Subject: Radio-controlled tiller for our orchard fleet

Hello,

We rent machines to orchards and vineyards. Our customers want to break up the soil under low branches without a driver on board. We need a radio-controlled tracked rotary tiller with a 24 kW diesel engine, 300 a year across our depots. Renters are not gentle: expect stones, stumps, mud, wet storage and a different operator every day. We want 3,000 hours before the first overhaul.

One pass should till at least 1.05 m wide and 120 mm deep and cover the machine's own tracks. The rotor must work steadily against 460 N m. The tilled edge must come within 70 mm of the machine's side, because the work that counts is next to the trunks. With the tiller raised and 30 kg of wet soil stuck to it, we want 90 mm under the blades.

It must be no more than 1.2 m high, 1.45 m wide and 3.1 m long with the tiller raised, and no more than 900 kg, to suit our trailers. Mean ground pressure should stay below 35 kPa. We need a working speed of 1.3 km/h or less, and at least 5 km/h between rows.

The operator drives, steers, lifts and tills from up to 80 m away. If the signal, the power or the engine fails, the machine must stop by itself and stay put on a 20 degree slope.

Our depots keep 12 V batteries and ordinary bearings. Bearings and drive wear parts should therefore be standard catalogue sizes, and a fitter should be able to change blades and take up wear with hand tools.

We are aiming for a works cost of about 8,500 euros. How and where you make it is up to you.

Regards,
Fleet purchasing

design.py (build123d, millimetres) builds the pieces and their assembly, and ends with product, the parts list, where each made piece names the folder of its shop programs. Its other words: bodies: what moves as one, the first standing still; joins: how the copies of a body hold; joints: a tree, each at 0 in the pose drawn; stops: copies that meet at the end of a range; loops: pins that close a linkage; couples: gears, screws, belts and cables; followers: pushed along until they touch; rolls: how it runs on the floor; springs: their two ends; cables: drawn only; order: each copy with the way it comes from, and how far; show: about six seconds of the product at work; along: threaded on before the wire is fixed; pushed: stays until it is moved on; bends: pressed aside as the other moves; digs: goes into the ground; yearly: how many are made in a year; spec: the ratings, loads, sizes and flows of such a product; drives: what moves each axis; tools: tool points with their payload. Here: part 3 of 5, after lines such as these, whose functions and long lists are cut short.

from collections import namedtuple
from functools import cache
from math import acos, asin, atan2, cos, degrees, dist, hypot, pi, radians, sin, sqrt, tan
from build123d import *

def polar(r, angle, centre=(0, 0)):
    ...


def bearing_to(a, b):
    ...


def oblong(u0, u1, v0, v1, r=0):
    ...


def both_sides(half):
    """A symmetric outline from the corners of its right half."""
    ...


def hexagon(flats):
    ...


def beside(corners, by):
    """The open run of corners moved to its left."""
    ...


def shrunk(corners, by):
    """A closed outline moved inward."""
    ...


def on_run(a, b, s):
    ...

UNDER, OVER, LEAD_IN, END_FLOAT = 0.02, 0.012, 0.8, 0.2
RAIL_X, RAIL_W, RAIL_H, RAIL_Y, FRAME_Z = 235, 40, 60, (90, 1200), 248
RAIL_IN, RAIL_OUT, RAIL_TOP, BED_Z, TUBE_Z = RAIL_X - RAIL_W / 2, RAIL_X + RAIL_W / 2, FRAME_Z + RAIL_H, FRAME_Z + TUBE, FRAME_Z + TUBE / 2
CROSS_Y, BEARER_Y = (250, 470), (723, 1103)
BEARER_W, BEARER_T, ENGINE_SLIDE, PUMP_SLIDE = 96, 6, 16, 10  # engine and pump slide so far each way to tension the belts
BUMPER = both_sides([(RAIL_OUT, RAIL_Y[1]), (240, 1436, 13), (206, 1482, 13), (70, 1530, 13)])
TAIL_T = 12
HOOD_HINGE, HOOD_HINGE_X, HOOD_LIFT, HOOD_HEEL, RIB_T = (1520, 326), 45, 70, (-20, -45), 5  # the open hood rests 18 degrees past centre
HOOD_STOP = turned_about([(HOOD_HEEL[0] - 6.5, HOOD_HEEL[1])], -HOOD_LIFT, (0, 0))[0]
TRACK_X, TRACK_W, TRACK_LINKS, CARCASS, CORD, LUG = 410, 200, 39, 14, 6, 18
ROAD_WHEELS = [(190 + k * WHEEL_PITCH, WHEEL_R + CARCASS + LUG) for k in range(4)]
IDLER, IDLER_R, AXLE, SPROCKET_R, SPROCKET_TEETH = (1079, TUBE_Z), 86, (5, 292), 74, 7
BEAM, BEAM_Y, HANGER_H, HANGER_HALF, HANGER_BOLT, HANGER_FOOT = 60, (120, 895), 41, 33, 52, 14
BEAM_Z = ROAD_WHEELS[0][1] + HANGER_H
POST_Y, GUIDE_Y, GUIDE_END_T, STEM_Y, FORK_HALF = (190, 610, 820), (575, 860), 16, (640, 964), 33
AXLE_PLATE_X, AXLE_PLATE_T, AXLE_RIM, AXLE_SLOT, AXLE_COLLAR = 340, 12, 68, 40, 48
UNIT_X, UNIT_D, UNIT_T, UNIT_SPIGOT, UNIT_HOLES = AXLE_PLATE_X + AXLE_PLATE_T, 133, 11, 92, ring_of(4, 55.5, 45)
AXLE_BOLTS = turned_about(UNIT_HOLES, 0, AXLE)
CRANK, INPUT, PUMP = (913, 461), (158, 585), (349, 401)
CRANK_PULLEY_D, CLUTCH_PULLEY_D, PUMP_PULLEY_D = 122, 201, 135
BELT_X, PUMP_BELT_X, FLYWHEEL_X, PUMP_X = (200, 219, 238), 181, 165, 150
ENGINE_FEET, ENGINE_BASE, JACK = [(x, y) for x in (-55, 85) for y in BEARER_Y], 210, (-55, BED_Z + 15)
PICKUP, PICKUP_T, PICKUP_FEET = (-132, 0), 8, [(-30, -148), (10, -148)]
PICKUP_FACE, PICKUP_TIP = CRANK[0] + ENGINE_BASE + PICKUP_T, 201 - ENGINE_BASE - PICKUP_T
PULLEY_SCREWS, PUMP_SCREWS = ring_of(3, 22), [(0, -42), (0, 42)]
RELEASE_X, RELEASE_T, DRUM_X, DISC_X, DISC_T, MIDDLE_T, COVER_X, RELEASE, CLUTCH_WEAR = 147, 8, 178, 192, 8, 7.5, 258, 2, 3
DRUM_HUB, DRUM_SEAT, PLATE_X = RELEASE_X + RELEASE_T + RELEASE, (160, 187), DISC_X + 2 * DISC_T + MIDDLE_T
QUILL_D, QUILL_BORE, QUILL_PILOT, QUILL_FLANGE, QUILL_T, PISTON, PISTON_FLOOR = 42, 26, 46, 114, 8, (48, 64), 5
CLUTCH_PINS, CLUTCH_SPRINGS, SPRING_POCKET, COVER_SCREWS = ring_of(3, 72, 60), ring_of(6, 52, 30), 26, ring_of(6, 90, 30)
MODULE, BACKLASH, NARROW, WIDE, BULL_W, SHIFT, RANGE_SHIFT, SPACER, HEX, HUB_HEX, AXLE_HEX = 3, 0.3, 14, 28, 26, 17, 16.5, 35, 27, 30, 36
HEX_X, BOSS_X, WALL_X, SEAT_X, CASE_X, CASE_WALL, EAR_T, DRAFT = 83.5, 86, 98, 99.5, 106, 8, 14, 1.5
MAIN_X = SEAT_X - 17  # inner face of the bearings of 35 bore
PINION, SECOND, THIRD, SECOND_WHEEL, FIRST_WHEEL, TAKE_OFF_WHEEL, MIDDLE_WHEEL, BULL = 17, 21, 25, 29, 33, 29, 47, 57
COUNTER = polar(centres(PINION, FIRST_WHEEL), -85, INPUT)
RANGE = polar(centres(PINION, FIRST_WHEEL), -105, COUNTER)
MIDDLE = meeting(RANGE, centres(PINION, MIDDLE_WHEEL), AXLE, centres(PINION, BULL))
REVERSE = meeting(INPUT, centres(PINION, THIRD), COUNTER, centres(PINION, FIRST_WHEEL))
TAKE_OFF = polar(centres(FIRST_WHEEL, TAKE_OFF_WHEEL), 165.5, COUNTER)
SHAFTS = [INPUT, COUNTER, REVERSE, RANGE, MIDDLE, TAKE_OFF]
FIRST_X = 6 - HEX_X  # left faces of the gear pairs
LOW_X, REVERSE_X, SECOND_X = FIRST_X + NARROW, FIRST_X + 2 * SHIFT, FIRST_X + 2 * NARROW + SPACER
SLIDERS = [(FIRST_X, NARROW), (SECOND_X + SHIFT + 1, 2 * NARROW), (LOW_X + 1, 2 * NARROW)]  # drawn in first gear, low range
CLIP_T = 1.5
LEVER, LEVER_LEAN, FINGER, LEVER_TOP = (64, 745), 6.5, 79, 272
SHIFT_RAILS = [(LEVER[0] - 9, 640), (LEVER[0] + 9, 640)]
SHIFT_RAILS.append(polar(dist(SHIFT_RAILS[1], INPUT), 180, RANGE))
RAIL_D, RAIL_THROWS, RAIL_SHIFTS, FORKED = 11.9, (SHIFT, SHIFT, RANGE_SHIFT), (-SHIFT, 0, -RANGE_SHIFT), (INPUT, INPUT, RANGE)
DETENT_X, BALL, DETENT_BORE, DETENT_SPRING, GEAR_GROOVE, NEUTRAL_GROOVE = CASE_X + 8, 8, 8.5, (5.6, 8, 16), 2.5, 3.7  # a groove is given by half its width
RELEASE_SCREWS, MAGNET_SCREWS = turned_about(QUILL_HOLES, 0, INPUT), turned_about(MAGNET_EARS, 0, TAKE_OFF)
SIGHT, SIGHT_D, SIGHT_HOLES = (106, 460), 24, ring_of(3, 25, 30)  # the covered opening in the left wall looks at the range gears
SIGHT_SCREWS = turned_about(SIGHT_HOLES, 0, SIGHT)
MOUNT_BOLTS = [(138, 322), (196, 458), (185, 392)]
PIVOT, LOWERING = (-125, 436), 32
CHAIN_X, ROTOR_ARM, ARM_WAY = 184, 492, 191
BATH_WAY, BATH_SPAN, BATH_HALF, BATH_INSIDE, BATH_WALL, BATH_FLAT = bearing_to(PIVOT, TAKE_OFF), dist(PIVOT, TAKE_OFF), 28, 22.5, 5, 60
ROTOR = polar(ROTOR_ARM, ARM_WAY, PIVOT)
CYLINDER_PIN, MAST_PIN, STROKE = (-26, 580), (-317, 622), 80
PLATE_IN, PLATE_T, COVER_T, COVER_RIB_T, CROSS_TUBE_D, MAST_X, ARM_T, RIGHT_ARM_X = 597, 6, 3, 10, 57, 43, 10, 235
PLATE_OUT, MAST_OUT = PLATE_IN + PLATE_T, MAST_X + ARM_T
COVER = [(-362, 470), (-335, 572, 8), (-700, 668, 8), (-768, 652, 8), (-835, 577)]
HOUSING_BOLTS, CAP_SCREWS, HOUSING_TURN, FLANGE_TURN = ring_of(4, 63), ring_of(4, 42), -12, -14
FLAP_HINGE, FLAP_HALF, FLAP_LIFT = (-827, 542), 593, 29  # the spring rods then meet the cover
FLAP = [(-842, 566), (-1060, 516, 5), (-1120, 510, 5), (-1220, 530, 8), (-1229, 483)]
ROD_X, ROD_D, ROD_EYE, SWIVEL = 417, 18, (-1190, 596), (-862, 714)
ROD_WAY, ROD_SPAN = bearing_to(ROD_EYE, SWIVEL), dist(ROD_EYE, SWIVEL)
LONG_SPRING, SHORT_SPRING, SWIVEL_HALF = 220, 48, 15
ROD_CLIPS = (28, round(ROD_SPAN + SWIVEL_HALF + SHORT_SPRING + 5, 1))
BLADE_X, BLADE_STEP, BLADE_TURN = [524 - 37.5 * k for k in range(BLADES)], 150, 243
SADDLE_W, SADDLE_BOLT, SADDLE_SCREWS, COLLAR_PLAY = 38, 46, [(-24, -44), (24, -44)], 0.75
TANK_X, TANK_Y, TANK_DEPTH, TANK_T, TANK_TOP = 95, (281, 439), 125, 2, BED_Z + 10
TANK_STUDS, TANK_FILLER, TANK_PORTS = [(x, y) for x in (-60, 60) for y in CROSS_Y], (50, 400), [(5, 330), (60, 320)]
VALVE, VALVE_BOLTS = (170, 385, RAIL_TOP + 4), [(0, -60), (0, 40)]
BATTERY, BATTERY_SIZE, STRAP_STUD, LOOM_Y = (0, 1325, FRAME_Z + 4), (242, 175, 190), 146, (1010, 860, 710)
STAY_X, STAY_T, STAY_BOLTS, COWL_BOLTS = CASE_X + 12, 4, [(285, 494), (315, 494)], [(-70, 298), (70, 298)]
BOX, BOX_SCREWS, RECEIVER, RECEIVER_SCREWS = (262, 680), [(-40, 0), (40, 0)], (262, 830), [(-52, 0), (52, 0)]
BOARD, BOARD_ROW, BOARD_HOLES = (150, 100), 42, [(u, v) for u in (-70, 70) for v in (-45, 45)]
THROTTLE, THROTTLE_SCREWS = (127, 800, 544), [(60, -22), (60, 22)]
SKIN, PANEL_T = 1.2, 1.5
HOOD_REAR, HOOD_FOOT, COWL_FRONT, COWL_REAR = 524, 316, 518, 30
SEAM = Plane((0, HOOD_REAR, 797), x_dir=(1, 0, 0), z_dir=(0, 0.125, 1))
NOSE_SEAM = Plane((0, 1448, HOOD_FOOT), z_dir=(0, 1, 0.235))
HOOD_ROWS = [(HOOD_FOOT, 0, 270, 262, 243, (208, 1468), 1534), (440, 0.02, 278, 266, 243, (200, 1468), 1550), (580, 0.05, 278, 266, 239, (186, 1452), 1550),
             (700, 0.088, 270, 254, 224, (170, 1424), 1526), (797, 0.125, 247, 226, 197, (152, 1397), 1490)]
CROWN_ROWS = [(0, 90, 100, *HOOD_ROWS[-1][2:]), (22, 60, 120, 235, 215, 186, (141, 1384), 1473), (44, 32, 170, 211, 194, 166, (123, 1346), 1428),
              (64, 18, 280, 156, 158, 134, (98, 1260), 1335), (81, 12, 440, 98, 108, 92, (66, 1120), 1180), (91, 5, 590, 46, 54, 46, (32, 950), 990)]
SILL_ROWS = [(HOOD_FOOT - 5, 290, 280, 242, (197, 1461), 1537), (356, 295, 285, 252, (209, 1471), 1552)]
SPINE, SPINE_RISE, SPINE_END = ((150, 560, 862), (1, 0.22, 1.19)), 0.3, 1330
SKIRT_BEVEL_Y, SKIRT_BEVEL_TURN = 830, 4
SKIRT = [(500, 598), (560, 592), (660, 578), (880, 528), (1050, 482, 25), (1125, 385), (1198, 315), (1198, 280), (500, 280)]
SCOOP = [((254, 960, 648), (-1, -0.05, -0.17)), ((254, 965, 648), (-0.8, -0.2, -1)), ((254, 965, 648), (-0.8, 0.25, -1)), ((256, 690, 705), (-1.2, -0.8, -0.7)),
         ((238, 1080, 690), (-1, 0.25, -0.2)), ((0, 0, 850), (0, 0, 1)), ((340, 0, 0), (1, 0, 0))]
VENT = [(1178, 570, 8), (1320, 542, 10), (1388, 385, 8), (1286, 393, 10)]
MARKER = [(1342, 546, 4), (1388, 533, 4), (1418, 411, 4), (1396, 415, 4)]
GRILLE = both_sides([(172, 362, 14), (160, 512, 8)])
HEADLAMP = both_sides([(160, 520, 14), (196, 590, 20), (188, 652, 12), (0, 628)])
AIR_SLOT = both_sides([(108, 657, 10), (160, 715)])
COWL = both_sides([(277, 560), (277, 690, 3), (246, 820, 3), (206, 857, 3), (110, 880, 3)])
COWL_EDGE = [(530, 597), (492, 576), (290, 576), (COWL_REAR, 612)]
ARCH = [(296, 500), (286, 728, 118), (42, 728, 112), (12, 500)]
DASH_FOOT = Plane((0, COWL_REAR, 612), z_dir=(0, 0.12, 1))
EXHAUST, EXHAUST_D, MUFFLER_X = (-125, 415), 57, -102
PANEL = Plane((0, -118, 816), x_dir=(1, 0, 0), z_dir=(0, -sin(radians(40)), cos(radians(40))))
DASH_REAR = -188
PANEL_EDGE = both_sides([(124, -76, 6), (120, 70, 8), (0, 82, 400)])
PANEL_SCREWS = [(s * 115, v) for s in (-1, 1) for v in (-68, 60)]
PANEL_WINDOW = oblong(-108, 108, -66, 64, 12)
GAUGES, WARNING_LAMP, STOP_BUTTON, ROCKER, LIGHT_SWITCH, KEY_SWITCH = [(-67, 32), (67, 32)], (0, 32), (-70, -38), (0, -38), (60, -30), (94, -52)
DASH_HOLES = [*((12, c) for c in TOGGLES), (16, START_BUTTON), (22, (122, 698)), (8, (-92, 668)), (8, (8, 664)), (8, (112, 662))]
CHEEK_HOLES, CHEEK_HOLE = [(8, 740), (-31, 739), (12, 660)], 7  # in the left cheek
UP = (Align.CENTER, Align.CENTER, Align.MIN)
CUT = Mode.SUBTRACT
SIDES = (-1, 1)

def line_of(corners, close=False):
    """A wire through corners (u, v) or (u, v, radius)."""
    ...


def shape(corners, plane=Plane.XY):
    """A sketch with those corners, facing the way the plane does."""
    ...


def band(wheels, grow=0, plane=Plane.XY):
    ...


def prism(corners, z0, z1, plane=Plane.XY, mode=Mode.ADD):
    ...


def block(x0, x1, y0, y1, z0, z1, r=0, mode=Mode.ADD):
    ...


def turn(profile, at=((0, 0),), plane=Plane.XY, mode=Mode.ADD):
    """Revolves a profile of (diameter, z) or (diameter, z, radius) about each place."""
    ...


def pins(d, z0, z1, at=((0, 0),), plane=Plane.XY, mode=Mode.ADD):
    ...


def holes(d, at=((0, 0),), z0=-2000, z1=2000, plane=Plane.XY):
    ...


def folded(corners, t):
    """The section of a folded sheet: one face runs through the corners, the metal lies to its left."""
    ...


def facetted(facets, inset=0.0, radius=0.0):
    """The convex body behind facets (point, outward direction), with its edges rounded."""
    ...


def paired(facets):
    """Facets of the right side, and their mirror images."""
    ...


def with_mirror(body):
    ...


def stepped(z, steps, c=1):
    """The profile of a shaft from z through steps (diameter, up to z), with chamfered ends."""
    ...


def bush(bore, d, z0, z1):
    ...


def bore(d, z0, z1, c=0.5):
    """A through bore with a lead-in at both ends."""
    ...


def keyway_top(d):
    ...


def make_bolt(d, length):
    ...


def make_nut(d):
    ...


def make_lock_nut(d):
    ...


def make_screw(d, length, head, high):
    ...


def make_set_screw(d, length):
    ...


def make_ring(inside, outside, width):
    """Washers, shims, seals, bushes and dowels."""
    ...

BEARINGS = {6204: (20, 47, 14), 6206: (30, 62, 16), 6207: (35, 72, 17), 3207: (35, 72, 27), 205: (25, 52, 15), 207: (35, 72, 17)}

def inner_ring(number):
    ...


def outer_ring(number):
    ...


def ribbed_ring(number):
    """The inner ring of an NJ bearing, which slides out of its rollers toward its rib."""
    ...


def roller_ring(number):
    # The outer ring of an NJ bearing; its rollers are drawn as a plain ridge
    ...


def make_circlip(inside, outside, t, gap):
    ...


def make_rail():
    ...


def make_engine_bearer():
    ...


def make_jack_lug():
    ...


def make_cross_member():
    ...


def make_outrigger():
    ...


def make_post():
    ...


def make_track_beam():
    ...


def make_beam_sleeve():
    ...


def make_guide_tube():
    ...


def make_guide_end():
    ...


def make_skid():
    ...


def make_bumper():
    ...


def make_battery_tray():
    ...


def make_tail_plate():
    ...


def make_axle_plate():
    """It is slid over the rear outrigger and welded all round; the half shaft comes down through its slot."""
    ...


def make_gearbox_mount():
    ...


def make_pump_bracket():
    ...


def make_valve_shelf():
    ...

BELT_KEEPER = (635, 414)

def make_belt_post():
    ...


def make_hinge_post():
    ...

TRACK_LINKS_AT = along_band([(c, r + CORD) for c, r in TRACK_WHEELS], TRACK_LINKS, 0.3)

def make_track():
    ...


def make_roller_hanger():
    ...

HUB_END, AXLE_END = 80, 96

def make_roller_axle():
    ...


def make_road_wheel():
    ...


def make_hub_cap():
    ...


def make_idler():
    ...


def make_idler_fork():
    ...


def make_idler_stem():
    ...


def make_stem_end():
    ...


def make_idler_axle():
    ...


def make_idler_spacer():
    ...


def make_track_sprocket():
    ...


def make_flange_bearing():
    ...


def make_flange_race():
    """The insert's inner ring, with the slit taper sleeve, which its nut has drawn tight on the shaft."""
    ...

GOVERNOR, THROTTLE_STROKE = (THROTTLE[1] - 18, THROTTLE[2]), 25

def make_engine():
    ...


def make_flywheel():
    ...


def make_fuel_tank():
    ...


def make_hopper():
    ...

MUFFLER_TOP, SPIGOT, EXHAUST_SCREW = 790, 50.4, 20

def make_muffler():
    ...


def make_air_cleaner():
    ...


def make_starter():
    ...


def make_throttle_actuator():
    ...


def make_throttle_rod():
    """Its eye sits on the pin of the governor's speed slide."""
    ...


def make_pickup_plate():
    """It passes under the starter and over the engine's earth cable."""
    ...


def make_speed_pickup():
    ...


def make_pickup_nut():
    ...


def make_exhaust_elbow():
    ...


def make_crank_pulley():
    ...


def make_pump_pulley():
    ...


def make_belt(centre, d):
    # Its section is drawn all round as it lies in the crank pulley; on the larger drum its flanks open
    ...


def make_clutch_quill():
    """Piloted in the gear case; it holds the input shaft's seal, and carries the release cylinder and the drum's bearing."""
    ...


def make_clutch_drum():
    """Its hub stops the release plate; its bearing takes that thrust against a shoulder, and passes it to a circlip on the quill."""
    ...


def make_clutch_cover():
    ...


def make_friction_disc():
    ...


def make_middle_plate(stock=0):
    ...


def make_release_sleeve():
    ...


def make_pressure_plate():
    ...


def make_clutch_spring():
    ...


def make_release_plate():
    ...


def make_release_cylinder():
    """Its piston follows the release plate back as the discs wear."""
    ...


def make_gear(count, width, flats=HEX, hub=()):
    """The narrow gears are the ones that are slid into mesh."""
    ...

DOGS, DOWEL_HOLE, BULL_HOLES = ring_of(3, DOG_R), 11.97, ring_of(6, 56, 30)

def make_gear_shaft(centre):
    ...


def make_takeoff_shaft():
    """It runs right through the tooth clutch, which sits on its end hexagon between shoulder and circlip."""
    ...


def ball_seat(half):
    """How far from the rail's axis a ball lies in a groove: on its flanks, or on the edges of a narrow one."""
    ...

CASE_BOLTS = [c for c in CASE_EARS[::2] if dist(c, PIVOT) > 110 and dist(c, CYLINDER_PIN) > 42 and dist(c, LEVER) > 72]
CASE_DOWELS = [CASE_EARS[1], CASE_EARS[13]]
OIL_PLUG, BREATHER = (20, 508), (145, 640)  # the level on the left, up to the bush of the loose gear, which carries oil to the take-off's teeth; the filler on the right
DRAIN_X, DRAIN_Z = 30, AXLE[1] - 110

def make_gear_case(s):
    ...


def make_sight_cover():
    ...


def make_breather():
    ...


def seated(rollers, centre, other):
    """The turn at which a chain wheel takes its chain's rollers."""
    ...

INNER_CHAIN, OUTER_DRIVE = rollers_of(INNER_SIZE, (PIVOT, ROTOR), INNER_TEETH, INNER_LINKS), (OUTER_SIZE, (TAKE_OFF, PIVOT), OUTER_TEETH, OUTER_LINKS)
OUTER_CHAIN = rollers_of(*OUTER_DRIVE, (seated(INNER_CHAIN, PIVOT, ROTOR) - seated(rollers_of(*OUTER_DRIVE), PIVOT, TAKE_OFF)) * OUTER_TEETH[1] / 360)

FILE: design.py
@cache
def make_flap_cheek():
    y, z = FLAP_HINGE
    with BuildPart() as cheek:
        prism([*beside(FLAP, COVER_T), (-1112, 457, 30), (y - 30, z - 18, 20), (y + 14, z - 14, 13), (y + 14, z + 14, 13)], 0, 5)
        holes(12.4, [FLAP_HINGE])
    return cheek.part


@cache
def make_cover_ear():
    with BuildPart() as ear:
        prism([on_run(COVER[3], COVER[4], 6), (*polar(24, 85, SWIVEL), 15), (*polar(24, 175, SWIVEL), 15), on_run(COVER[3], COVER[4], 58)], -3, 3)
        holes(12.3, [SWIVEL])
    return ear.part


@cache
def make_flap_ear():
    with BuildPart() as ear:
        prism([on_run(FLAP[2], FLAP[3], 32), (*polar(21, 48, ROD_EYE), 13), (*polar(21, 132, ROD_EYE), 13), on_run(FLAP[2], FLAP[3], 92)], -3, 3)
        holes(12.3, [ROD_EYE])
    return ear.part


@cache
def make_swivel():
    with BuildPart() as swivel:
        block(-23, 23, -18, 18, -SWIVEL_HALF, SWIVEL_HALF, 5)
        holes(ROD_D + 0.5)
        for s in SIDES:
            holes(DOWEL_HOLE, z0=s * 11, z1=s * 23, plane=Plane.YZ)
    return swivel.part


SLEEVE = round(ROD_SPAN - SWIVEL_HALF - ROD_CLIPS[0] - 5 - LONG_SPRING, 2)


@cache
def make_spring_sleeve():
    with BuildPart() as sleeve:
        turn(stepped(-SLEEVE, [(28, 3 - SLEEVE), (23, 0)], 0.5))
        holes(ROD_D + 0.5)
    return sleeve.part


@cache
def make_spring_rod():
    with BuildPart() as rod:
        pins(ROD_D, 13, ROD_CLIPS[1] + 12)
        holes(4.2, [(0, z) for z in ROD_CLIPS], plane=Plane.YZ)
    return rod.part


@cache
def make_long_spring():
    with BuildPart() as spring:
        turn(bush(21, 28, 0, LONG_SPRING))
    return spring.part


@cache
def make_short_spring():
    with BuildPart() as spring:
        turn(bush(21, 29, 0, SHORT_SPRING))
    return spring.part


@cache
def make_rod_eye():
    with BuildPart() as eye:
        turn(stepped(-28, [(26, 28)]))
        bore(12.3, -28, 28)
    return eye.part


@cache
def make_spring_clip():
    """An R-clip of 4 mm wire."""
    path = line_of([(36, 0), (-52, 0, 8), (-52, 19, 8), (-26, 19, 6), (-16, 6, 5), (0, 14, 11.2), (16, 6, 5), (34, 13)])
    with BuildPart() as clip:
        with BuildSketch(Plane(path @ 0, z_dir=path % 0)):
            Circle(2)
        sweep(path=path)
    return clip.part


@cache
def make_pin(d, grip, groove, clip):
    """A headed pin with the groove of its DIN 6799 clip."""
    with BuildPart() as pin:
        turn(stepped(-grip - clip - 4, [(d - 0.1, -grip - clip - 0.05), (groove, -grip), (d - 0.1, 0), (d + 8, 5)]))
    return pin.part


def make_ram_pin(grip):
    """Its M16 nut seats on the shoulder, which leaves the cylinder's eye free to turn."""
    with BuildPart() as pin:
        turn(stepped(-grip - 23, [(16, -grip - 4), (13, -grip), (19.9, 0), (28, 5)], 1.5))
    return pin.part


# ---------------------------------------------------------------- hydraulics
CYLINDER_SPAN, CYLINDER_WAY = dist(CYLINDER_PIN, MAST_PIN), bearing_to(CYLINDER_PIN, MAST_PIN)

def make_lift_cylinder():
    with BuildPart() as cylinder:
        extrude(band([((0, 0), 20), ((30, 0), 20)]), 25, both=True)
        block(-25, 27, -25, 25, -13, 13, mode=CUT)
        turn(stepped(32, [(60, 235)], 3), plane=Plane.YZ)
        pins(22, 0, 42, [(60, 0), (205, 0)])
        holes(25.1, z0=90, z1=240, plane=Plane.YZ)
        holes(20)
    return cylinder.part


def make_lift_rod():
    with BuildPart() as rod:
        pins(25, 90 - CYLINDER_SPAN, 0, plane=Plane.YZ)
        pins(38, 1 - MAST_X, MAST_X - 1)
        holes(20)
    return rod.part


def make_pump():
    with BuildPart() as pump:
        extrude(band([((0, -42), 12), ((1, 0), 36), ((0, 42), 12), ((-1, 0), 36)]), -16)
        block(-40, 40, -46, 34, -100, -16, 18)
        pins(50, 0, 6)
        holes(18.1, z0=-30)
        holes(8, PUMP_SCREWS, -16, 0)
    return pump.part


def make_pump_shaft():
    seat = PUMP_BELT_X - 12 - PUMP_X
    with BuildPart() as shaft:
        turn(stepped(-29.5, [(18, 10), (24, seat), (17.97, seat + 19), (12, seat + 37)], 0.5))
        block(0, keyway_top(18) - 0.3, -2.98, 2.98, seat + 2, seat + 18)
    return shaft.part


TANK = [(TANK_Y[0], 0), (TANK_Y[0], -TANK_DEPTH, 5), (TANK_Y[1], -TANK_DEPTH, 5), (TANK_Y[1], 0)]


def make_tank_shell():
    with BuildPart() as shell:
        prism(folded(TANK, TANK_T), -TANK_X, TANK_X)
    return shell.part


@cache
def make_tank_end():
    with BuildPart() as end:
        prism(TANK, 0, TANK_T)
    return end.part


def make_tank_lid():
    with BuildPart() as lid:
        block(-TANK_X - 6, TANK_X + 6, CROSS_Y[0] - 12, CROSS_Y[1] + 12, 0, TANK_TOP - BED_Z, 8)
        holes(8, TANK_STUDS)
        holes(24, [TANK_FILLER])
        holes(18, TANK_PORTS)
    return lid.part


def make_filler_cap():
    with BuildPart() as cap:
        turn(stepped(-10, [(24, 0), (32, 12), (46, 34)], 2))
    return cap.part


@cache
def make_tank_union():
    with BuildPart() as union:
        turn(stepped(-105, [(15, -10), (18, 0), (16, 26)]))
        prism(hexagon(24), 0, 9)
        holes(12)
    return union.part


VALVE_SECTIONS = (-66, -22, 22, 66)


def make_valve_bank():
    with BuildPart() as bank:
        block(-35, 35, -95, 95, 0, 55, 3)
        for y in VALVE_SECTIONS:
            block(-24, 24, y - 20, y + 20, 55, 98, 3)
            turn(stepped(-62 if y == VALVE_SECTIONS[0] else 0, [(36, 68)], 3), [(y, 77)], Plane.YZ)
            block(34, 60, y - 13, y + 13, 90, 118, 3)
        turn([(0, -95), (26, -95), (26, -105), (76, -105, 22), (76, -205, 30), (0, -205)], [(0, 40)], Plane.XZ)
        holes(8, VALVE_BOLTS, 0, 16)
    return bank.part


# ---------------------------------------------------------------- electrics
BATTERY_POSTS = [(-90, -55), (90, -55)]


def make_battery():
    w, d, h = BATTERY_SIZE
    with BuildPart() as battery:
        block(-w / 2, w / 2, -d / 2, d / 2, 0, h, 6)
        pins(18, h, h + 18, BATTERY_POSTS)
    return battery.part


FUSE_STUD = (34, 0, 30)


def make_fuse():
    with BuildPart() as fuse:
        block(-14, 46, -13, 13, 0, 14, 4)
        pins(16, 14, FUSE_STUD[2], [FUSE_STUD[:2]])
        holes(18)
    return fuse.part


@cache
def make_loom_clip():
    with BuildPart() as clip:
        prism(folded(both_sides([(16, 0), (16, 24, 5)]), 1.5), -6, 6, Plane.XZ)
    return clip.part


# One gland for each cable: its place along the box, the upper (1) or lower (-1) wall, and the cable's diameter
GLANDS = {"dash": (-50, 1, 8), "receiver": (-10, 1, 8), "throttle": (20, 1, 4.5), "minus": (42, 1, 5), "plus": (64, 1, 5), "clutch": (-42, -1, 6), "engine": (-18, -1, 7), "valves": (30, -1, 9)}


def make_control_box():
    w, h = BOARD[0] / 2 + 8, BOARD[1] / 2 + 16
    with BuildPart() as box:
        block(-w, w, -h, h, 0, 45, 6)
        block(3 - w, w - 3, 3 - h, h - 3, 3, 45, 3, CUT)
        pins(7, 3, 11, BOARD_HOLES)
        pins(5, 3, 11, [(u, s * (BOARD_ROW - 10)) for u in (-24, 24) for s in SIDES])  # they back the terminals
        holes(3, BOARD_HOLES, 3, 11)
        holes(4.5, BOX_SCREWS)
        for u, s, d in GLANDS.values():
            pins(19, -s * h, -s * (h + 12), [(u, 28)], Plane.XZ)
            holes(d + 0.5, [(u, 28)], 0, -s * (h + 12), Plane.XZ)
    return box.part


def make_control_lid():
    w, h = BOARD[0] / 2 + 8, BOARD[1] / 2 + 16
    with BuildPart() as lid:
        block(-w, w, -h, h, 45, 49, 6)
    return lid.part


def make_driver_board():
    with BuildPart() as board:
        Box(*BOARD, 1.6, align=UP)
        holes(3.2, BOARD_HOLES)
    return board.part


def make_receiver():
    with BuildPart() as receiver:
        block(-60, 60, -14, 14, 0, 3, 4)
        block(-44, 44, -26, 26, 0, 34, 5)
        pins(8, 34, 54, [(14, 0)])
        holes(4.5, RECEIVER_SCREWS, 0, 3)
    return receiver.part


def make_aerial():
    """It stands on the right rail, in the open below the steel cowl"""
    with BuildPart() as aerial:
        turn(stepped(0, [(22, 26), (10, 50), (5, 190)]))
        holes(6, z1=14)
        holes(8, z1=1)
    return aerial.part


def panel_body(d, deep, wall=PANEL_T):
    """What a panel part has behind its bezel: a barrel, and the collar that holds it."""
    turn([(0, 0), (d - 0.2, 0), (d - 0.2, -wall), (d + 0.8, -wall), (d - 0.2, -wall - 4), (d - 0.2, -deep), (0, -deep)])


@cache
def make_gauge():
    with BuildPart() as gauge:
        turn([(0, 0), (58, 0), (58, 7, 3), (50, 7), (48, 3), (0, 3)])
        panel_body(52, 42)
        prism([(-1.5, -10), (1.5, -10), (7, 16)], 3, 4)
        for way in range(30, 151, 20):
            prism(oblong(17, 22, -0.5, 0.5), 2.5, 3, Plane.XY.rotated((0, 0, way)), CUT)
    return gauge.part


@cache
def make_control(d, head, grip=0, wall=PANEL_T):
    """A lamp, button or switch for a hole of d: head is its profile, grip the length of its wing."""
    with BuildPart() as control:
        turn([(0, 0), *head, (0, head[-1][1])])
        panel_body(d, 1.6 * d, wall)
        if grip:
            block(-3, 3, -grip / 2, grip / 2, head[-1][1], head[-1][1] + 14, 2)
    return control.part


def make_rocker():
    with BuildPart() as rocker:
        block(-12.5, 12.5, -23, 23, 0, 3, 3)
        prism([(-19, 3), (19, 3), (19, 14, 2), (0, 9, 20), (-19, 8, 2)], -10, 10, Plane.YZ)
        prism(both_sides([(18.4, 0), (18.4, -PANEL_T), (19, -PANEL_T), (18.4, -6), (18.4, -30)]), -10.4, 10.4, Plane.YZ)
    return rocker.part


def make_panel():
    with BuildPart() as panel:
        prism(PANEL_EDGE, 0, PANEL_T)
        holes(52, GAUGES)
        holes(22, [WARNING_LAMP, STOP_BUTTON, LIGHT_SWITCH, KEY_SWITCH])
        holes(4.5, PANEL_SCREWS)
        block(ROCKER[0] - 10.5, ROCKER[0] + 10.5, ROCKER[1] - 18.5, ROCKER[1] + 18.5, 0, PANEL_T, mode=CUT)
    return panel.part


HANDSET_KEYS = [(s * 14, 30 + 23 * k) for s in SIDES for k in range(6)]


def make_handset():
    with BuildPart() as handset:
        prism(oblong(-34, 34, 0, 172, 12), 0, 22, Plane.XZ)
        fillet(handset.faces().sort_by(Axis.Y)[0].edges(), 6)
        prism(oblong(-25, 25, 18, 157, 3), 0, 18, Plane.XZ, CUT)
        holes(17, HANDSET_KEYS, plane=Plane.XZ)
    return handset.part


def make_handset_back():
    """The back shell, with the keys that stand through the front and the aerial."""
    with BuildPart() as back:
        prism(oblong(-34, 34, 0, 172, 12), -22, 0, Plane.XZ)
        fillet(back.faces().sort_by(Axis.Y)[-1].edges(), 6)
        prism(oblong(-24.5, 24.5, 18.5, 156.5, 3), 0, 17.5, Plane.XZ)
        turn(stepped(10, [(16, 26)], 2), HANDSET_KEYS, Plane.XZ)
        turn(stepped(168, [(10, 182), (4, 215)]), [(0, 10)])
    return back.part


# ---------------------------------------------------------------- hood, cowl and dash
def contour(plane, tail, rear, middle, shoulder, corner, tip, inset):
    """A closed contour of the hood in plan; what lies behind the hood's rear edge is trimmed off."""
    run = corner[1] - tail
    half = [(0, tail + inset), (0.75 * rear - inset, tail + 0.07 * run), (rear - inset, tail + 0.3 * run), (middle - inset, tail + 0.64 * run),
            (shoulder - inset, tail + 0.87 * run), (corner[0] - 0.8 * inset, corner[1] - 0.6 * inset), (0.55 * corner[0], tip - 0.22 * (tip - corner[1]) - inset), (0, tip - inset)]
    points = [plane.from_local_coords((x, (y - HOOD_REAR) / plane.z_dir.Z)) for x, y in both_sides(half)]
    steps = [220, 330, 450, 310, 170, 95, 100]
    marks = [sum((steps + steps[::-1])[:k]) for k in range(len(points) + 1)]
    return Wire([Edge.make_spline(points, periodic=True, parameters=marks)])


@cache
def hood_body(inset=0.0):
    return Solid.make_loft([contour(Plane((0, HOOD_REAR, z), x_dir=(1, 0, 0), z_dir=(0, slope, 1)), 100, *row, inset) for z, slope, *row in HOOD_ROWS])


@cache
def crown_body(inset=0.0):
    return Solid.make_loft([contour(SEAM.offset(high - inset * cos(radians(steep))), *row, inset * sin(radians(steep))) for high, steep, *row in CROWN_ROWS])


@cache
def spine_body(inset=0.0):
    return crown_body(inset).rotate(Axis((0, SPINE_END, SEAM.origin.Z), (1, 0, 0)), -SPINE_RISE)


@cache
def top_body(inset=0.0):
    wedge = facetted(paired([SPINE, ((0, SPINE_END - 110, 790), (0, 1, 0.8)), (SEAM.offset(45).origin, tuple(-SEAM.z_dir)), ((0, HOOD_REAR - 60, 0), (0, -1, 0))]), inset)
    return crown_body(inset) + (spine_body(inset) & wedge)


@cache
def nose_body(inset=0.0):
    (foot, *_), (crease, *_) = SILL_ROWS
    sill = Solid.make_loft([contour(Plane((0, HOOD_REAR, z)), 100, *row, inset) for z, *row in SILL_ROWS], True)
    return hood_body(inset) - (Solid.make_box(700, 400, crease - foot - 2, Plane((-350, RAIL_Y[1], foot + 1))) - sill)


@cache
def side_body(inset=0.0):
    """The right side with its scoop, and the bevel round the belt opening."""
    edge = [c[:2] for c in SKIRT[:1] + SKIRT[2:5] + SKIRT[6:7]]
    edge[-1] = polar(80, bearing_to(edge[-2], edge[-1]), edge[-1])
    rims = [line_of([*beside(edge, wide + 0.2 * inset), (1200, 150), (480, 150)], True) for wide in (-45, 90)]
    bevel = Solid.make_loft([Pos(x - inset, 0, 0) * (Plane.YZ * rim) for x, rim in zip((248, 296), rims)], True)
    return nose_body(inset).split(Plane.YZ.offset(100)) - facetted(SCOOP, -inset) - bevel.rotate(Axis((264, SKIRT_BEVEL_Y, 0), (0, 0, 1)), SKIRT_BEVEL_TURN)


def on_skin(body, start, way):
    """The plane that touches a body where a line from outside meets it, with u pointing forward."""
    point, normal = min(body.find_intersection_points(Axis(start, way)), key=lambda hit: (hit[0] - Vector(start)).length)
    return Plane(point, x_dir=Vector(0, 1, 0) - normal * normal.Y, z_dir=normal)


FRONT = Plane((0, 0, 0), x_dir=(-1, 0, 0), z_dir=(0, 1, 0))
HOOD_PLAN = Plane((0, 0, 0), SEAM.x_dir, SEAM.z_dir)
HOOD_OPENINGS = [oblong(-52, 52, 870, 1020, 51), oblong(-50, 50, 557, 748, 20)]  # over the fuel and water fillers, on the hood's plan
MESH_OPENING, MESH_LAP = both_sides([(108, 1036, 20), (84, 1310, 75)]), 9
MESH_SLOTS = [oblong(7 * k - 1.5, 7 * k + 1.5, y, y + 56) for y, half in ((1046, 14), (1108, 13), (1170, 12), (1232, 7)) for k in range(-half, half + 1)]
SIDE_WINDOWS = [shrunk(VENT, 9), shrunk(MARKER, 5)]
LAMP_HOLE, GRILLE_WINDOWS = 70, [oblong(*sorted((s * 6, s * 105)), 372, 500, 10) for s in SIDES]


def make_hood_top():
    with BuildPart() as top:
        add(top_body())
        add(top_body(SKIN), mode=CUT)
        split(bisect_by=FRONT.offset(HOOD_REAR))
        for opening in (*HOOD_OPENINGS, MESH_OPENING):
            prism(opening, 800, 1100, HOOD_PLAN, CUT)
    return top.part


def over_plan(corners):
    return Solid.extrude(shape(corners, HOOD_PLAN.offset(880)), HOOD_PLAN.z_dir * 100)


def make_hood_mesh():
    """It lets the engine's heat out, and is spot welded under its opening."""
    with BuildPart() as mesh:
        add((over_plan(shrunk(MESH_OPENING, -MESH_LAP)) & crown_body(SKIN + 0.1)) - crown_body(2 * SKIN + 0.1))
        add([over_plan(slot) for slot in MESH_SLOTS], mode=CUT)
    return mesh.part


def make_filler_trim(opening):
    with BuildPart() as trim:
        add(((over_plan(shrunk(opening, -5)) - over_plan(shrunk(opening, 2))) & spine_body(-2.5)) - spine_body(-0.15))
    return trim.part


@cache
def make_hood_side_right():
    with BuildPart() as panel:
        add(side_body())
        add(side_body(SKIN), mode=CUT)
        split(bisect_by=FRONT.offset(HOOD_REAR))
        split(bisect_by=NOSE_SEAM, keep=Keep.BOTTOM)
        for opening in (SKIRT, *SIDE_WINDOWS):
            prism(opening, 100, 320, Plane.YZ, CUT)
    return panel.part


def make_hood_side_left():
    with BuildPart() as panel:
        mirror(make_hood_side_right(), Plane.YZ)
    return panel.part


def make_hood_nose():
    with BuildPart() as nose:
        add(nose_body().split(NOSE_SEAM.offset(0.17)))  # root gap of the weld
        add(nose_body(SKIN), mode=CUT)
        for opening in (*GRILLE_WINDOWS, AIR_SLOT):
            prism(opening, 1300, 1600, FRONT, CUT)
        for s in SIDES:
            holes(LAMP_HOLE, z0=-30, z1=10, plane=lamp_face(s))
    return nose.part


def overlay(corners, plane, reach, high, low=0.15, mode=Mode.ADD):
    """A patch that follows the hood, from low to high above its skin."""
    patch = Solid.extrude(shape(corners, plane.offset(reach[0])), plane.z_dir * (reach[1] - reach[0]))
    add((patch & hood_body(-high)) - hood_body(-low), mode=mode)


def lamp_face(s):
    return on_skin(hood_body(), (s * 105, 1700, 578), (0, -1, 0))


def make_headlamp():
    with BuildPart() as lamp:
        overlay(HEADLAMP, FRONT, (1330, 1600), 7)
        for s in SIDES:
            turn([(0, -24), (16, -24), (60, -2), (60, 2), (80, 2), (80, 10), (70, 10), (66, 8), (40, 12, 60), (0, 13)], plane=lamp_face(s))
    return lamp.part


def make_grille():
    with BuildPart() as grille:
        overlay(GRILLE, FRONT, (1400, 1600), 7)
        for z in range(376, 500, 26):
            for s in SIDES:
                prism(oblong(*sorted((s * 6, s * 148)), z, z + 16, 4), 1400, 1600, FRONT, CUT)
        for s in SIDES:
            overlay(oblong(*sorted((s * 100, s * 152)), 370, 502), FRONT, (1400, 1600), 2, 0.5)
    return grille.part


@cache
def make_vent_right():
    with BuildPart() as vent:
        overlay(VENT, Plane.YZ, (150, 320), 7)
        overlay(shrunk(VENT, 9), Plane.YZ, (150, 320), 12, 3, CUT)
        window = Solid.extrude(shape(shrunk(VENT, 14), Plane.YZ), (320, 0, 0))
        add([window & Solid.make_box(320, 400, 5, Plane((0, 1100, z))) for z in range(412, 530, 11)], mode=CUT)
    return vent.part


def make_vent_left():
    with BuildPart() as vent:
        mirror(make_vent_right(), Plane.YZ)
    return vent.part


@cache
def make_marker_right():
    with BuildPart() as marker:
        overlay(MARKER, Plane.YZ, (150, 320), 7)
    return marker.part


def make_marker_left():
    with BuildPart() as marker:
        mirror(make_marker_right(), Plane.YZ)
    return marker.part


def make_cowl():
    with BuildPart() as cowl:
        prism(folded(COWL, SKIN), -COWL_FRONT, -COWL_REAR, Plane.XZ)
        prism([*COWL_EDGE, (0, 612), (0, 500), (530, 500)], -300, 300, Plane.YZ, CUT)
        prism(ARCH, -300, -200, Plane.YZ, CUT)
        block(EXHAUST[0] - 55, EXHAUST[0] + 60, EXHAUST[1] - 38, EXHAUST[1] + 46, 840, 900, 37, CUT)
        block(-78, 14, LEVER[0] - 25, LEVER[0] + 27, 840, 900, 10, CUT)
        holes(7, COWL_BOLTS)
    return cowl.part


@cache
def dash_body(inset=0.0):
    """Facetted cheeks that carry the cowl's section on, a raised middle, and the recesses in both."""
    slope, ends = tuple(PANEL.z_dir), [((0, 75, 885), (0, 0.45, 0.9)), ((0, -190, 595), (0, -0.7, -0.7)), ((0, 90, 560), (0, 0.82, -0.57))]  # run-out in the press
    walls = [((a[0], COWL_REAR, a[1]), (b[1] - a[1], -taper * dist(a[:2], b[:2]), a[0] - b[0])) for a, b, taper in zip(COWL, COWL[1:], (0.19, 0.15, 0.05, 0.02, 0.02))]
    cheeks = facetted(paired([*walls, ((150, -168, 761), (0.12, *slope[1:])), ((150, -179, 700), (0.3, -1, 0.03)), *ends]), inset, 12)
    cheeks = cheeks.split(PANEL.offset(-3 - inset), Keep.BOTTOM).split(FRONT.offset(DASH_REAR + 5 + inset))
    middle = facetted(paired([((146, 0, 800), (1, -0.02, 0.02)), (PANEL.offset(5).origin, slope), ((0, DASH_REAR, 0), (0, -1, 0)), ((0, -33, 886), (0, 0.26, 1)),
                              ((0, 20, 0), (0, 1, 0)), ((0, -190, 605), (0, -0.7, -0.7)), ((0, 0, 590), (0, 0, -1))]), inset, 9)
    dish = lambda plane, corners, deep: Solid.make_loft([plane.offset(h - inset) * line_of(shrunk(corners, -h - 0.41 * inset), True) for h in (0, deep)], True)
    cheek = Plane((150, -168, 761), x_dir=Vector(0, 0.77, 0.64).cross(Vector(0.12, *slope[1:])), z_dir=(0.12, *slope[1:])).offset(-3)
    smile = both_sides([(0, 716, 300), (112, 733, 3), (118, 741, 3)])
    return cheeks + middle - [dish(PANEL, shrunk(PANEL_EDGE, -1), 8), dish(Plane.XZ.offset(-DASH_REAR - 3), smile, 5),
                              *with_mirror(dish(cheek, [(14, 26, 4), (52, 42, 8), (50, 150, 6), (14, 150, 4)], 5))]


def cheek_faces():
    return [on_skin(dash_body(), (-400, *c), (1, 0, 0)) for c in CHEEK_HOLES]


def make_dash():
    with BuildPart() as dash:
        add(dash_body())
        add(dash_body(SKIN), mode=CUT)
        split(bisect_by=FRONT.offset(COWL_REAR), keep=Keep.BOTTOM)
        split(bisect_by=DASH_FOOT)
        prism(PANEL_WINDOW, -5, 5, PANEL, CUT)
        holes(3.2, PANEL_SCREWS, -5, 5, PANEL)
        for d, at in DASH_HOLES:
            holes(d, [at], 150, 200, Plane.XZ)
        for face in cheek_faces():
            holes(CHEEK_HOLE, z0=-5, z1=5, plane=face)
    return dash.part


@cache
def make_hood_rib():
    """It stiffens the nose and carries the hinge; its heel meets the stop when the hood is open."""
    faces, (back, heel) = (HOOD_HINGE_X + 6.5, HOOD_HINGE_X + 6.5 + RIB_T), HOOD_HEEL
    edge = [(min(on_skin(hood_body(SKIN), (x, 1700, HOOD_HINGE[1] + z), (0, -1, 0)).origin.Y for x in faces) - HOOD_HINGE[0] - 0.12, z) for z in range(-9, 240, 30)]
    with BuildPart() as rib:
        prism([(back, heel - 10, 6), (-2, heel - 10, 6), (2, -14), *edge, (edge[-1][0] - 12, edge[-1][1], 6), (back, 30, 60)], 0, RIB_T)
        holes(8.3)
    return rib.part


@cache
def make_hood_buffer():
    with BuildPart() as buffer:
        block(-9, 9, -20, 20, -10, HOOD_FOOT - RAIL_TOP, 2)
        block(-2.5, 2.5, -20, 20, -10, 0, mode=CUT)
    return buffer.part


@cache
def make_latch():
    with BuildPart() as latch:
        block(-48, -6, -13, 13, 0, 2, 3)
        prism([(-52, 2), (-8, 2), (-8, 14, 4), (-30, 14, 20), (-52, 7)], -11, 11, Plane.XZ)
        holes(4.2, [(-22, 8)], plane=Plane.XZ)
    return latch.part


@cache
def make_latch_loop():
    path = line_of(oblong(0, 54, -16, 16, 4), True)
    with BuildPart() as loop:
        with BuildSketch(Plane(path @ 0, z_dir=path % 0)):
            Circle(2)
        sweep(path=path)
    return loop.part


@cache
def make_keeper():
    with BuildPart() as keeper:
        prism([(-14, 0), (4, 0), (4, 2), (0, 2), (0, 19.5, 1), (-3, 19.5, 1), (-3, 2), (-14, 2)], -8, 8, Plane.XZ)
    return keeper.part


# ---------------------------------------------------------------- places
def at(x, centre=(0, 0), turned=0, s=1):
    """A piece whose own z runs across the machine, toward side s."""
    return Plane.YZ.location * Pos(*centre, x) * Rot(0, 0, turned) * Rot(90 - 90 * s, 0, 0)


def pair(x, centre=(0, 0), turned=0):
    """The left and the right copy, both facing outward."""
    return [at(s * x, centre, turned, s) for s in SIDES]


def pairs(x, centres, turned=0):
    return [at(s * x, c, turned, s) for s in SIDES for c in centres]


def plates(x, t, centre=(0, 0), turned=0):
    """Two flat pieces whose inner faces lie at x."""
    return [at(-x - t, centre, turned), at(x, centre, turned)]


def forward(x, y, z, s=1):
    return Location((x, y, z), (-90 * s, 0, 0))


def under(x, y, z):
    return Location((x, y, z), (180, 0, 0))


def astride(x, centres):
    """Copies on both flanks of both tracks; those that face left come first."""
    return [at(track * TRACK_X + s * x, c, 25 * k, s) for s in SIDES for track in SIDES for k, c in enumerate(centres)]


def meshed(turned, a, teeth_a, b, teeth_b, skip=0):
    """The turn of wheel b that meshes with wheel a."""
    way = bearing_to(a, b)
    return way + 180 + (180 + 360 * skip) / teeth_b + (way - turned) * teeth_a / teeth_b


# The shafts are timed so that every sliding gear faces a gap of its mate
TURN = {AXLE: bearing_to(AXLE, tuple(TRACK_LINKS_AT[1].position))}
for a, teeth_a, b, teeth_b, skip in ((AXLE, BULL, MIDDLE, PINION, 0), (MIDDLE, MIDDLE_WHEEL, RANGE, PINION, 1), (RANGE, FIRST_WHEEL, COUNTER, PINION, 14),
                                     (COUNTER, FIRST_WHEEL, INPUT, PINION, 16), (COUNTER, FIRST_WHEEL, REVERSE, PINION, 12), (COUNTER, FIRST_WHEEL, TAKE_OFF, TAKE_OFF_WHEEL, 0)):
    TURN[b] = meshed(TURN[a], a, teeth_a, b, teeth_b, skip)
TURN[PIVOT], TURN[ROTOR] = seated(INNER_CHAIN, PIVOT, ROTOR), seated(INNER_CHAIN, ROTOR, PIVOT)
OUTER_TURN = seated(OUTER_CHAIN, TAKE_OFF, PIVOT)


def on_shaft(x, centre, flats=0):
    return at(x, centre, TURN[centre] + 60 * flats)


def in_clutch(x):
    return at(-x, INPUT, TURN[INPUT], -1)


def on_rod(s, along):
    return Pos(s * ROD_X, *ROD_EYE) * Rot(ROD_WAY - 90, 0, 0) * Pos(0, 0, along)


def on_panel(place):
    return PANEL.location * Pos(*place, PANEL_T)


def fork_places(rail):
    x, width = SLIDERS[rail]
    return [at(face, FORKED[rail], bearing_to(FORKED[rail], SHIFT_RAILS[rail])) for face in (x - 5.5, x + width + 0.5)]


SOCKETS = [(at(s * x, ROTOR, BLADE_TURN + k * BLADE_STEP + 15 * (s > 0)), -s if k % 2 else s) for s in SIDES for k, x in enumerate(BLADE_X)]
HANGER_BOLTS = [(s * TRACK_X, y + e * HANGER_BOLT) for s in SIDES for y, _ in ROAD_WHEELS for e in SIDES]
ROLLERS = [at(s * TRACK_X, c) for s in SIDES for c in ROAD_WHEELS]
IDLERS = pair(TRACK_X, IDLER)
LATCH_AT, LATCH_WAY = on_run(COWL[2], COWL[3], 22), polar(1, bearing_to(COWL[2], COWL[3]) - 90)
LATCHES = [Plane((s * LATCH_AT[0], COWL_FRONT, LATCH_AT[1]), x_dir=(0, 1, 0), z_dir=(s * LATCH_WAY[0], 0, LATCH_WAY[1])) for s in SIDES]
HUBS, ON_BATH, ON_ARM = pair(TRACK_X, AXLE, TURN[AXLE]), at(CHAIN_X, PIVOT, BATH_WAY), at(0, PIVOT, ARM_WAY)
# Each detent's place lies at its ball, with z pointing away from the rail
DETENT_GROOVES, DETENT_WAYS = (GEAR_GROOVE, NEUTRAL_GROOVE, GEAR_GROOVE), (180, 0, 90)
DETENTS = [Location((s * DETENT_X, *polar(ball_seat(half), way, c)), (way - 90, 0, 0)) for s, half, way, c in zip((1, 1, -1), DETENT_GROOVES, DETENT_WAYS, SHIFT_RAILS)]
DETENT_ENDS = [sqrt(BALL ** 2 - DETENT_SPRING[0] ** 2) / 2 + z for z in (0, DETENT_SPRING[2])]
INTERLOCK = polar(ball_seat(NEUTRAL_GROOVE), 180, SHIFT_RAILS[1])
PISTON_X = CASE_X + QUILL_T + PISTON_FLOOR + CLUTCH_WEAR
SADDLES, HOUSINGS = plates(RAIL_OUT + TAIL_T, SADDLE_W, PIVOT), pair(PLATE_OUT, ROTOR, HOUSING_TURN)
ON_LEVER = Location((0, *LEVER), (-LEVER_LEAN, 0, 0))
ELBOW = Location((*EXHAUST, MUFFLER_TOP), (0, 0, 205))
STOP_AT = (HOOD_HINGE[0] + HOOD_STOP[0], HOOD_HINGE[1] + HOOD_STOP[1])
BUFFER = on_run(*beside(BUMPER, 2.5)[:2], 30)
KNOB, HANDSET_LEAN = polar(LEVER_TOP - 1, 90 - LEVER_LEAN, LEVER), 12
HANDSET = Location((27, KNOB[0] - (KNOB[1] - COWL[4][1]) * tan(radians(HANDSET_LEAN)) - 17.55 / cos(radians(HANDSET_LEAN)), COWL[4][1]), (-HANDSET_LEAN, 0, 0)) * Pos(0, -22, -1.1)

if __name__ == "__main__":
    keepers = [on_skin(crown_body(), p.from_local_coords((27.6, 0, 60)), -p.z_dir).offset(0.1).location for p in LATCHES]
    assembly = Compound(children=[
        *[forward(s * RAIL_X, RAIL_Y[0], FRAME_Z + RAIL_H / 2) * make_rail() for s in SIDES],  # Rail
        *[at(-RAIL_IN, (y, TUBE_Z)) * make_cross_member() for y in CROSS_Y],  # Cross member
        *[at(0, (y, BED_Z)) * make_engine_bearer() for y in BEARER_Y],  # Engine bearer
        forward(JACK[0], BEARER_Y[0] - BEARER_W / 2, JACK[1], -1) * make_jack_lug(),  # Jack lug-1
        *[p * make_outrigger() for p in pairs(RAIL_OUT, [(y, TUBE_Z) for y in POST_Y])],  # Outrigger
        *[Pos(s * TRACK_X, POST_Y[0], BEAM_Z + BEAM) * make_outrigger() for s in SIDES],  # Outrigger
        *[Pos(s * TRACK_X, y, BEAM_Z + BEAM) * make_post() for s in SIDES for y in POST_Y[1:]],  # Post
        *[forward(s * TRACK_X, BEAM_Y[0], BEAM_Z + BEAM / 2) * make_track_beam() for s in SIDES],  # Track beam
        *[Pos(*c, BEAM_Z) * make_beam_sleeve() for c in HANGER_BOLTS],  # Beam sleeve
        *[forward(s * TRACK_X, GUIDE_Y[0], TUBE_Z) * make_guide_tube() for s in SIDES],  # Guide tube
        *[forward(s * TRACK_X, GUIDE_Y[0], TUBE_Z, -1) * make_guide_end() for s in SIDES],  # Guide end
        *[at(s * TRACK_X, (700, BED_Z)) * make_skid() for s in SIDES],  # Track skid
        Pos(0, 0, FRAME_Z) * make_bumper(),  # Bumper-1
        Pos(0, 0, FRAME_Z) * make_battery_tray(),  # Battery tray-1
        *[p * make_hinge_post() for p in plates(HOOD_HINGE_X, 6, HOOD_HINGE)],  # Hinge post
        *[p * make_tail_plate() for p in plates(RAIL_OUT, TAIL_T)],  # Tail plate
        *[p * make_axle_plate() for p in plates(AXLE_PLATE_X, AXLE_PLATE_T)],  # Axle plate
        *[p * make_gearbox_mount() for p in plates(CASE_X, 8)],  # Gearbox mount
        at(-PUMP_X - 8) * make_pump_bracket(),  # Pump bracket-1
        Pos(VALVE) * make_valve_shelf(),  # Valve shelf-1
        at(1 - RAIL_OUT, BELT_KEEPER) * make_belt_post(),  # Belt post-1
        at(-1 - RAIL_OUT, BELT_KEEPER, 0, -1) * make_bolt(10, 65),  # Keeper bolt-1
        *[at(x - RAIL_OUT, BELT_KEEPER) * make_ring(10.5, 20, 2) for x in (-1, 6)],  # Keeper washer
        at(8 - RAIL_OUT, BELT_KEEPER) * make_lock_nut(10),  # Keeper nut-1

        *[at(s * TRACK_X) * make_track() for s in SIDES],  # Track
        *[p * make_roller_hanger() for p in ROLLERS],  # Roller hanger
        *[under(*c, BEAM_Z - HANGER_FOOT) * make_bolt(12, 90) for c in HANGER_BOLTS],  # Hanger bolt
        *[Pos(*c, BEAM_Z + BEAM) * make_lock_nut(12) for c in HANGER_BOLTS],  # Hanger nut
        *[p * make_roller_axle() for p in ROLLERS],  # Roller axle
        *[p * outer_ring(6204) for p in astride(HANGER_HALF - 14, ROAD_WHEELS)],  # Roller bearing
        *[p * inner_ring(6204) for p in astride(HANGER_HALF - 14, ROAD_WHEELS)],  # Roller race
        *[p * make_road_wheel() for p in astride(0, ROAD_WHEELS)],  # Road wheel
        *[p * make_hub_cap() for p in astride(HUB_END, ROAD_WHEELS)],  # Hub cap
        *[p * make_idler() for p in IDLERS],  # Idler
        *[p * Pos(0, 0, z) * outer_ring(6204) for p in IDLERS for z in (-14, 0)],  # Idler bearing
        *[p * Pos(0, 0, z) * inner_ring(6204) for p in IDLERS for z in (-14, 0)],  # Idler race
        *[p * Pos(0, 0, 14.05) * make_circlip(41, 49.5, 1.75, 8) for p in IDLERS],  # Idler circlip
        *[p * make_idler_spacer() for p in astride(0, [IDLER])],  # Idler spacer
        *[p * make_idler_axle() for p in IDLERS],  # Idler axle
        *[p * under(0, 0, -FORK_HALF - 10) * make_lock_nut(16) for p in IDLERS],  # Idler nut
        *[Location((s * TRACK_X, *IDLER), (0, 0, 90)) * make_idler_fork() for s in SIDES],  # Idler fork
        *[forward(s * TRACK_X, STEM_Y[0], TUBE_Z) * make_idler_stem() for s in SIDES],  # Idler stem
        *[forward(s * TRACK_X, STEM_Y[0], TUBE_Z, -1) * make_stem_end() for s in SIDES],  # Stem end
        *[forward(s * TRACK_X, STEM_Y[0] - 130, TUBE_Z, -1) * make_bolt(16, 120) for s in SIDES],  # Tension screw
        *[forward(s * TRACK_X, GUIDE_Y[0] - GUIDE_END_T, TUBE_Z, -1) * make_nut(16) for s in SIDES],  # Tension nut
        *[p * make_track_sprocket() for p in pair(TRACK_X, AXLE, TURN[AXLE])],  # Track sprocket
        *[p * make_flange_bearing() for p in pair(UNIT_X, AXLE)],  # Flange bearing
        *[p * make_flange_race() for p in pair(UNIT_X, AXLE)],  # Flange race
        *[p * make_screw(10, 40, 16, 10) for p in pairs(UNIT_X + UNIT_T, AXLE_BOLTS)],  # Flange bearing bolt
        *[p * under(0, 0, 0) * make_lock_nut(10) for p in pairs(AXLE_PLATE_X, AXLE_BOLTS)],  # Flange bearing nut

        Pos(0, *CRANK) * make_engine(),  # Engine-1
        at(0, CRANK, 0, -1) * make_flywheel(),  # Flywheel-1
        Pos(0, *CRANK) * make_fuel_tank(),  # Fuel tank-1
        Pos(0, *CRANK) * make_hopper(),  # Water hopper-1
        Pos(0, *CRANK) * make_muffler(),  # Muffler-1
        Pos(0, *CRANK) * make_air_cleaner(),  # Air cleaner-1
        Pos(0, *CRANK) * make_starter(),  # Starter-1
        *[under(*c, BED_Z - BEARER_T) * make_ring(15, 28, 2.5) for c in ENGINE_FEET],  # Engine washer
        *[under(*c, BED_Z - BEARER_T - 2.5) * make_bolt(14, 30) for c in ENGINE_FEET],  # Engine bolt
        forward(JACK[0], CRANK[0] - ENGINE_BASE - 70, JACK[1], -1) * make_bolt(12, 70),  # Jack screw-1
        forward(JACK[0], BEARER_Y[0] - BEARER_W / 2 - 12, JACK[1], -1) * make_nut(12),  # Jack nut-1
        ELBOW * make_exhaust_elbow(),  # Exhaust elbow-1
        ELBOW * forward(0, -EXHAUST_D / 2, EXHAUST_SCREW, -1) * make_nut(6),  # Exhaust nut-1
        ELBOW * forward(0, -SPIGOT / 2 - 12, EXHAUST_SCREW, -1) * make_bolt(6, 12),  # Exhaust screw-1
        Pos(THROTTLE) * make_throttle_actuator(),  # Throttle actuator-1
        at(THROTTLE[0] + 12, GOVERNOR) * make_throttle_rod(),  # Throttle rod-1
        at(105.1, GOVERNOR) * make_ring(0, 6, 40),  # Governor pin-1
        *[at(THROTTLE[0] - 8, (THROTTLE[1] + y, THROTTLE[2] + z)) * make_bolt(6, 16) for y, z in THROTTLE_SCREWS],  # Throttle screw
        Pos(0, *CRANK) * make_pickup_plate(),  # Pickup plate-1
        *[forward(x, PICKUP_FACE, CRANK[1] + z) * make_bolt(8, 20) for x, z in PICKUP_FEET],  # Pickup screw
        forward(PICKUP[0], PICKUP_FACE, CRANK[1] + PICKUP[1]) * make_speed_pickup(),  # Speed pickup-1
        forward(PICKUP[0], PICKUP_FACE, CRANK[1] + PICKUP[1]) * make_pickup_nut(),  # Pickup nut-1
        at(0, CRANK, 0, -1) * make_crank_pulley(),  # Crank pulley-1
        *[at(0, CRANK, 0, -1) * Pos(*c, FLYWHEEL_X + 22) * make_screw(10, 40, 16, 10) for c in PULLEY_SCREWS],  # Pulley screw
        *[at(-x) * make_belt(INPUT, CLUTCH_PULLEY_D) for x in BELT_X],  # Drive belt
        at(-PUMP_BELT_X) * make_belt(PUMP, PUMP_PULLEY_D),  # Pump belt-1
        at(-PUMP_X, PUMP, 0, -1) * make_pump(),  # Pump-1
        at(-PUMP_X, PUMP, 0, -1) * make_pump_shaft(),  # Pump shaft-1
        *[at(-PUMP_X - 8, PUMP, 0, -1) * Pos(*c) * make_ring(8.4, 16, 1.6) for c in PUMP_SCREWS],  # Slot washer
        *[at(-PUMP_X - 9.6, PUMP, 0, -1) * Pos(*c) * make_bolt(8, 20) for c in PUMP_SCREWS],  # Pump screw
        at(0, PUMP, 0, -1) * make_pump_pulley(),  # Pump pulley-1
        at(-PUMP_BELT_X - 8, PUMP, 0, -1) * make_ring(13, 35, 5),  # Pump washer-1
        at(-PUMP_BELT_X - 13, PUMP, 0, -1) * make_nut(12),  # Pump nut-1

        at(0, INPUT, 0, -1) * make_clutch_quill(),  # Clutch quill-1
        in_clutch(0) * make_clutch_drum(),  # Clutch drum-1
        in_clutch(DRUM_SEAT[0]) * outer_ring(3207),  # Drum bearing-1
        in_clutch(DRUM_SEAT[0]) * inner_ring(3207),  # Drum race-1
        in_clutch(DRUM_SEAT[1]) * make_circlip(33, 42, CLIP_T, 5),  # Drum circlip-1
        *[in_clutch(x) * make_friction_disc() for x in (DISC_X, PLATE_X - DISC_T)],  # Friction disc
        in_clutch(DISC_X + DISC_T) * make_middle_plate(),  # Middle plate-1
        in_clutch(PLATE_X) * make_pressure_plate(),  # Pressure plate-1
        in_clutch(RELEASE_X) * make_release_plate(),  # Release plate-1
        *[in_clutch(0) * Pos(*c) * make_release_sleeve() for c in CLUTCH_PINS],  # Release sleeve
        *[in_clutch(PLATE_X + 10) * Pos(*c) * make_screw(6, 80, 10, 6) for c in CLUTCH_PINS],  # Sleeve screw
        *[in_clutch(PLATE_X + 7) * Pos(*c) * make_clutch_spring() for c in CLUTCH_SPRINGS],  # Clutch spring
        in_clutch(COVER_X) * make_clutch_cover(),  # Clutch cover-1
        in_clutch(COVER_X) * make_ring(*BEARINGS[6204]),  # Cover bearing-1
        *[in_clutch(COVER_X + 13) * Pos(*c) * make_bolt(6, 20) for c in COVER_SCREWS],  # Clutch screw
        at(-CASE_X - QUILL_T, INPUT) * make_release_cylinder(),  # Release cylinder-1
        at(-RELEASE_X, INPUT) * make_ring(*PISTON, RELEASE_X - PISTON_X),  # Release piston-1
        *[at(-CASE_X - QUILL_T - 8, c, 0, -1) * make_screw(8, 30, 13, 8) for c in RELEASE_SCREWS],  # Release screw

        at(0) * make_gear_case(-1),  # Gear case left-1
        at(0) * make_gear_case(1),  # Gear case right-1
        *[at(EAR_T, c) * make_screw(8, 25, 13, 8) for c in CASE_BOLTS],  # Case screw
        *[at(-12, c) * make_ring(0, 8, 24) for c in CASE_DOWELS],  # Case dowel
        at(-CASE_X, OIL_PLUG, 0, -1) * make_bolt(16, 16),  # Oil plug-1
        at(CASE_X, BREATHER) * make_breather(),  # Breather-1
        at(-CASE_X, SIGHT, 0, -1) * make_sight_cover(),  # Sight cover-1
        *[at(-CASE_X - 10, c, 0, -1) * make_screw(6, 20, 10, 6) for c in SIGHT_SCREWS],  # Sight screw
        under(DRAIN_X, AXLE[0], DRAIN_Z) * make_set_screw(16, 16),  # Drain plug-1
        *[p * make_bolt(12, 25) for p in pairs(CASE_X + 8, MOUNT_BOLTS)],  # Mount bolt
        *[p * roller_ring(205) for p in pairs(HEX_X + 1 + END_FLOAT, SHAFTS)[:-1]],  # Shaft bearing
        *[p * ribbed_ring(205) for p in pairs(HEX_X + 1, SHAFTS)[:-1]],  # Shaft race
        *[p * make_ring(25.1, 33, 1) for p in pairs(HEX_X, SHAFTS)[:-1]],  # Shim
        at(MAIN_X + END_FLOAT, TAKE_OFF) * roller_ring(207),  # Takeoff bearing-1
        at(MAIN_X, TAKE_OFF) * ribbed_ring(207),  # Takeoff race-1
        at(4 - CASE_X, INPUT, 0, -1) * make_ring(25, 40, 6),  # Shaft seal-1
        on_shaft(0, INPUT) * make_gear_shaft(INPUT),  # Input shaft-1
        on_shaft(0, COUNTER) * make_gear_shaft(COUNTER),  # Counter shaft-1
        on_shaft(0, REVERSE) * make_gear_shaft(REVERSE),  # Reverse shaft-1
        on_shaft(0, RANGE) * make_gear_shaft(RANGE),  # Range shaft-1
        on_shaft(0, MIDDLE) * make_gear_shaft(MIDDLE),  # Middle shaft-1
        on_shaft(0, TAKE_OFF) * make_takeoff_shaft(),  # Takeoff shaft-1
        *[on_shaft(x, c) * make_gear(PINION, NARROW) for x, c in ((FIRST_X, INPUT), (LOW_X, COUNTER), (FIRST_X, REVERSE))],  # Gear 17
        *[on_shaft(*place) * make_gear(SECOND, NARROW) for place in ((SLIDERS[1][0], INPUT, 1), (SLIDERS[2][0] + NARROW, RANGE))],  # Gear 21
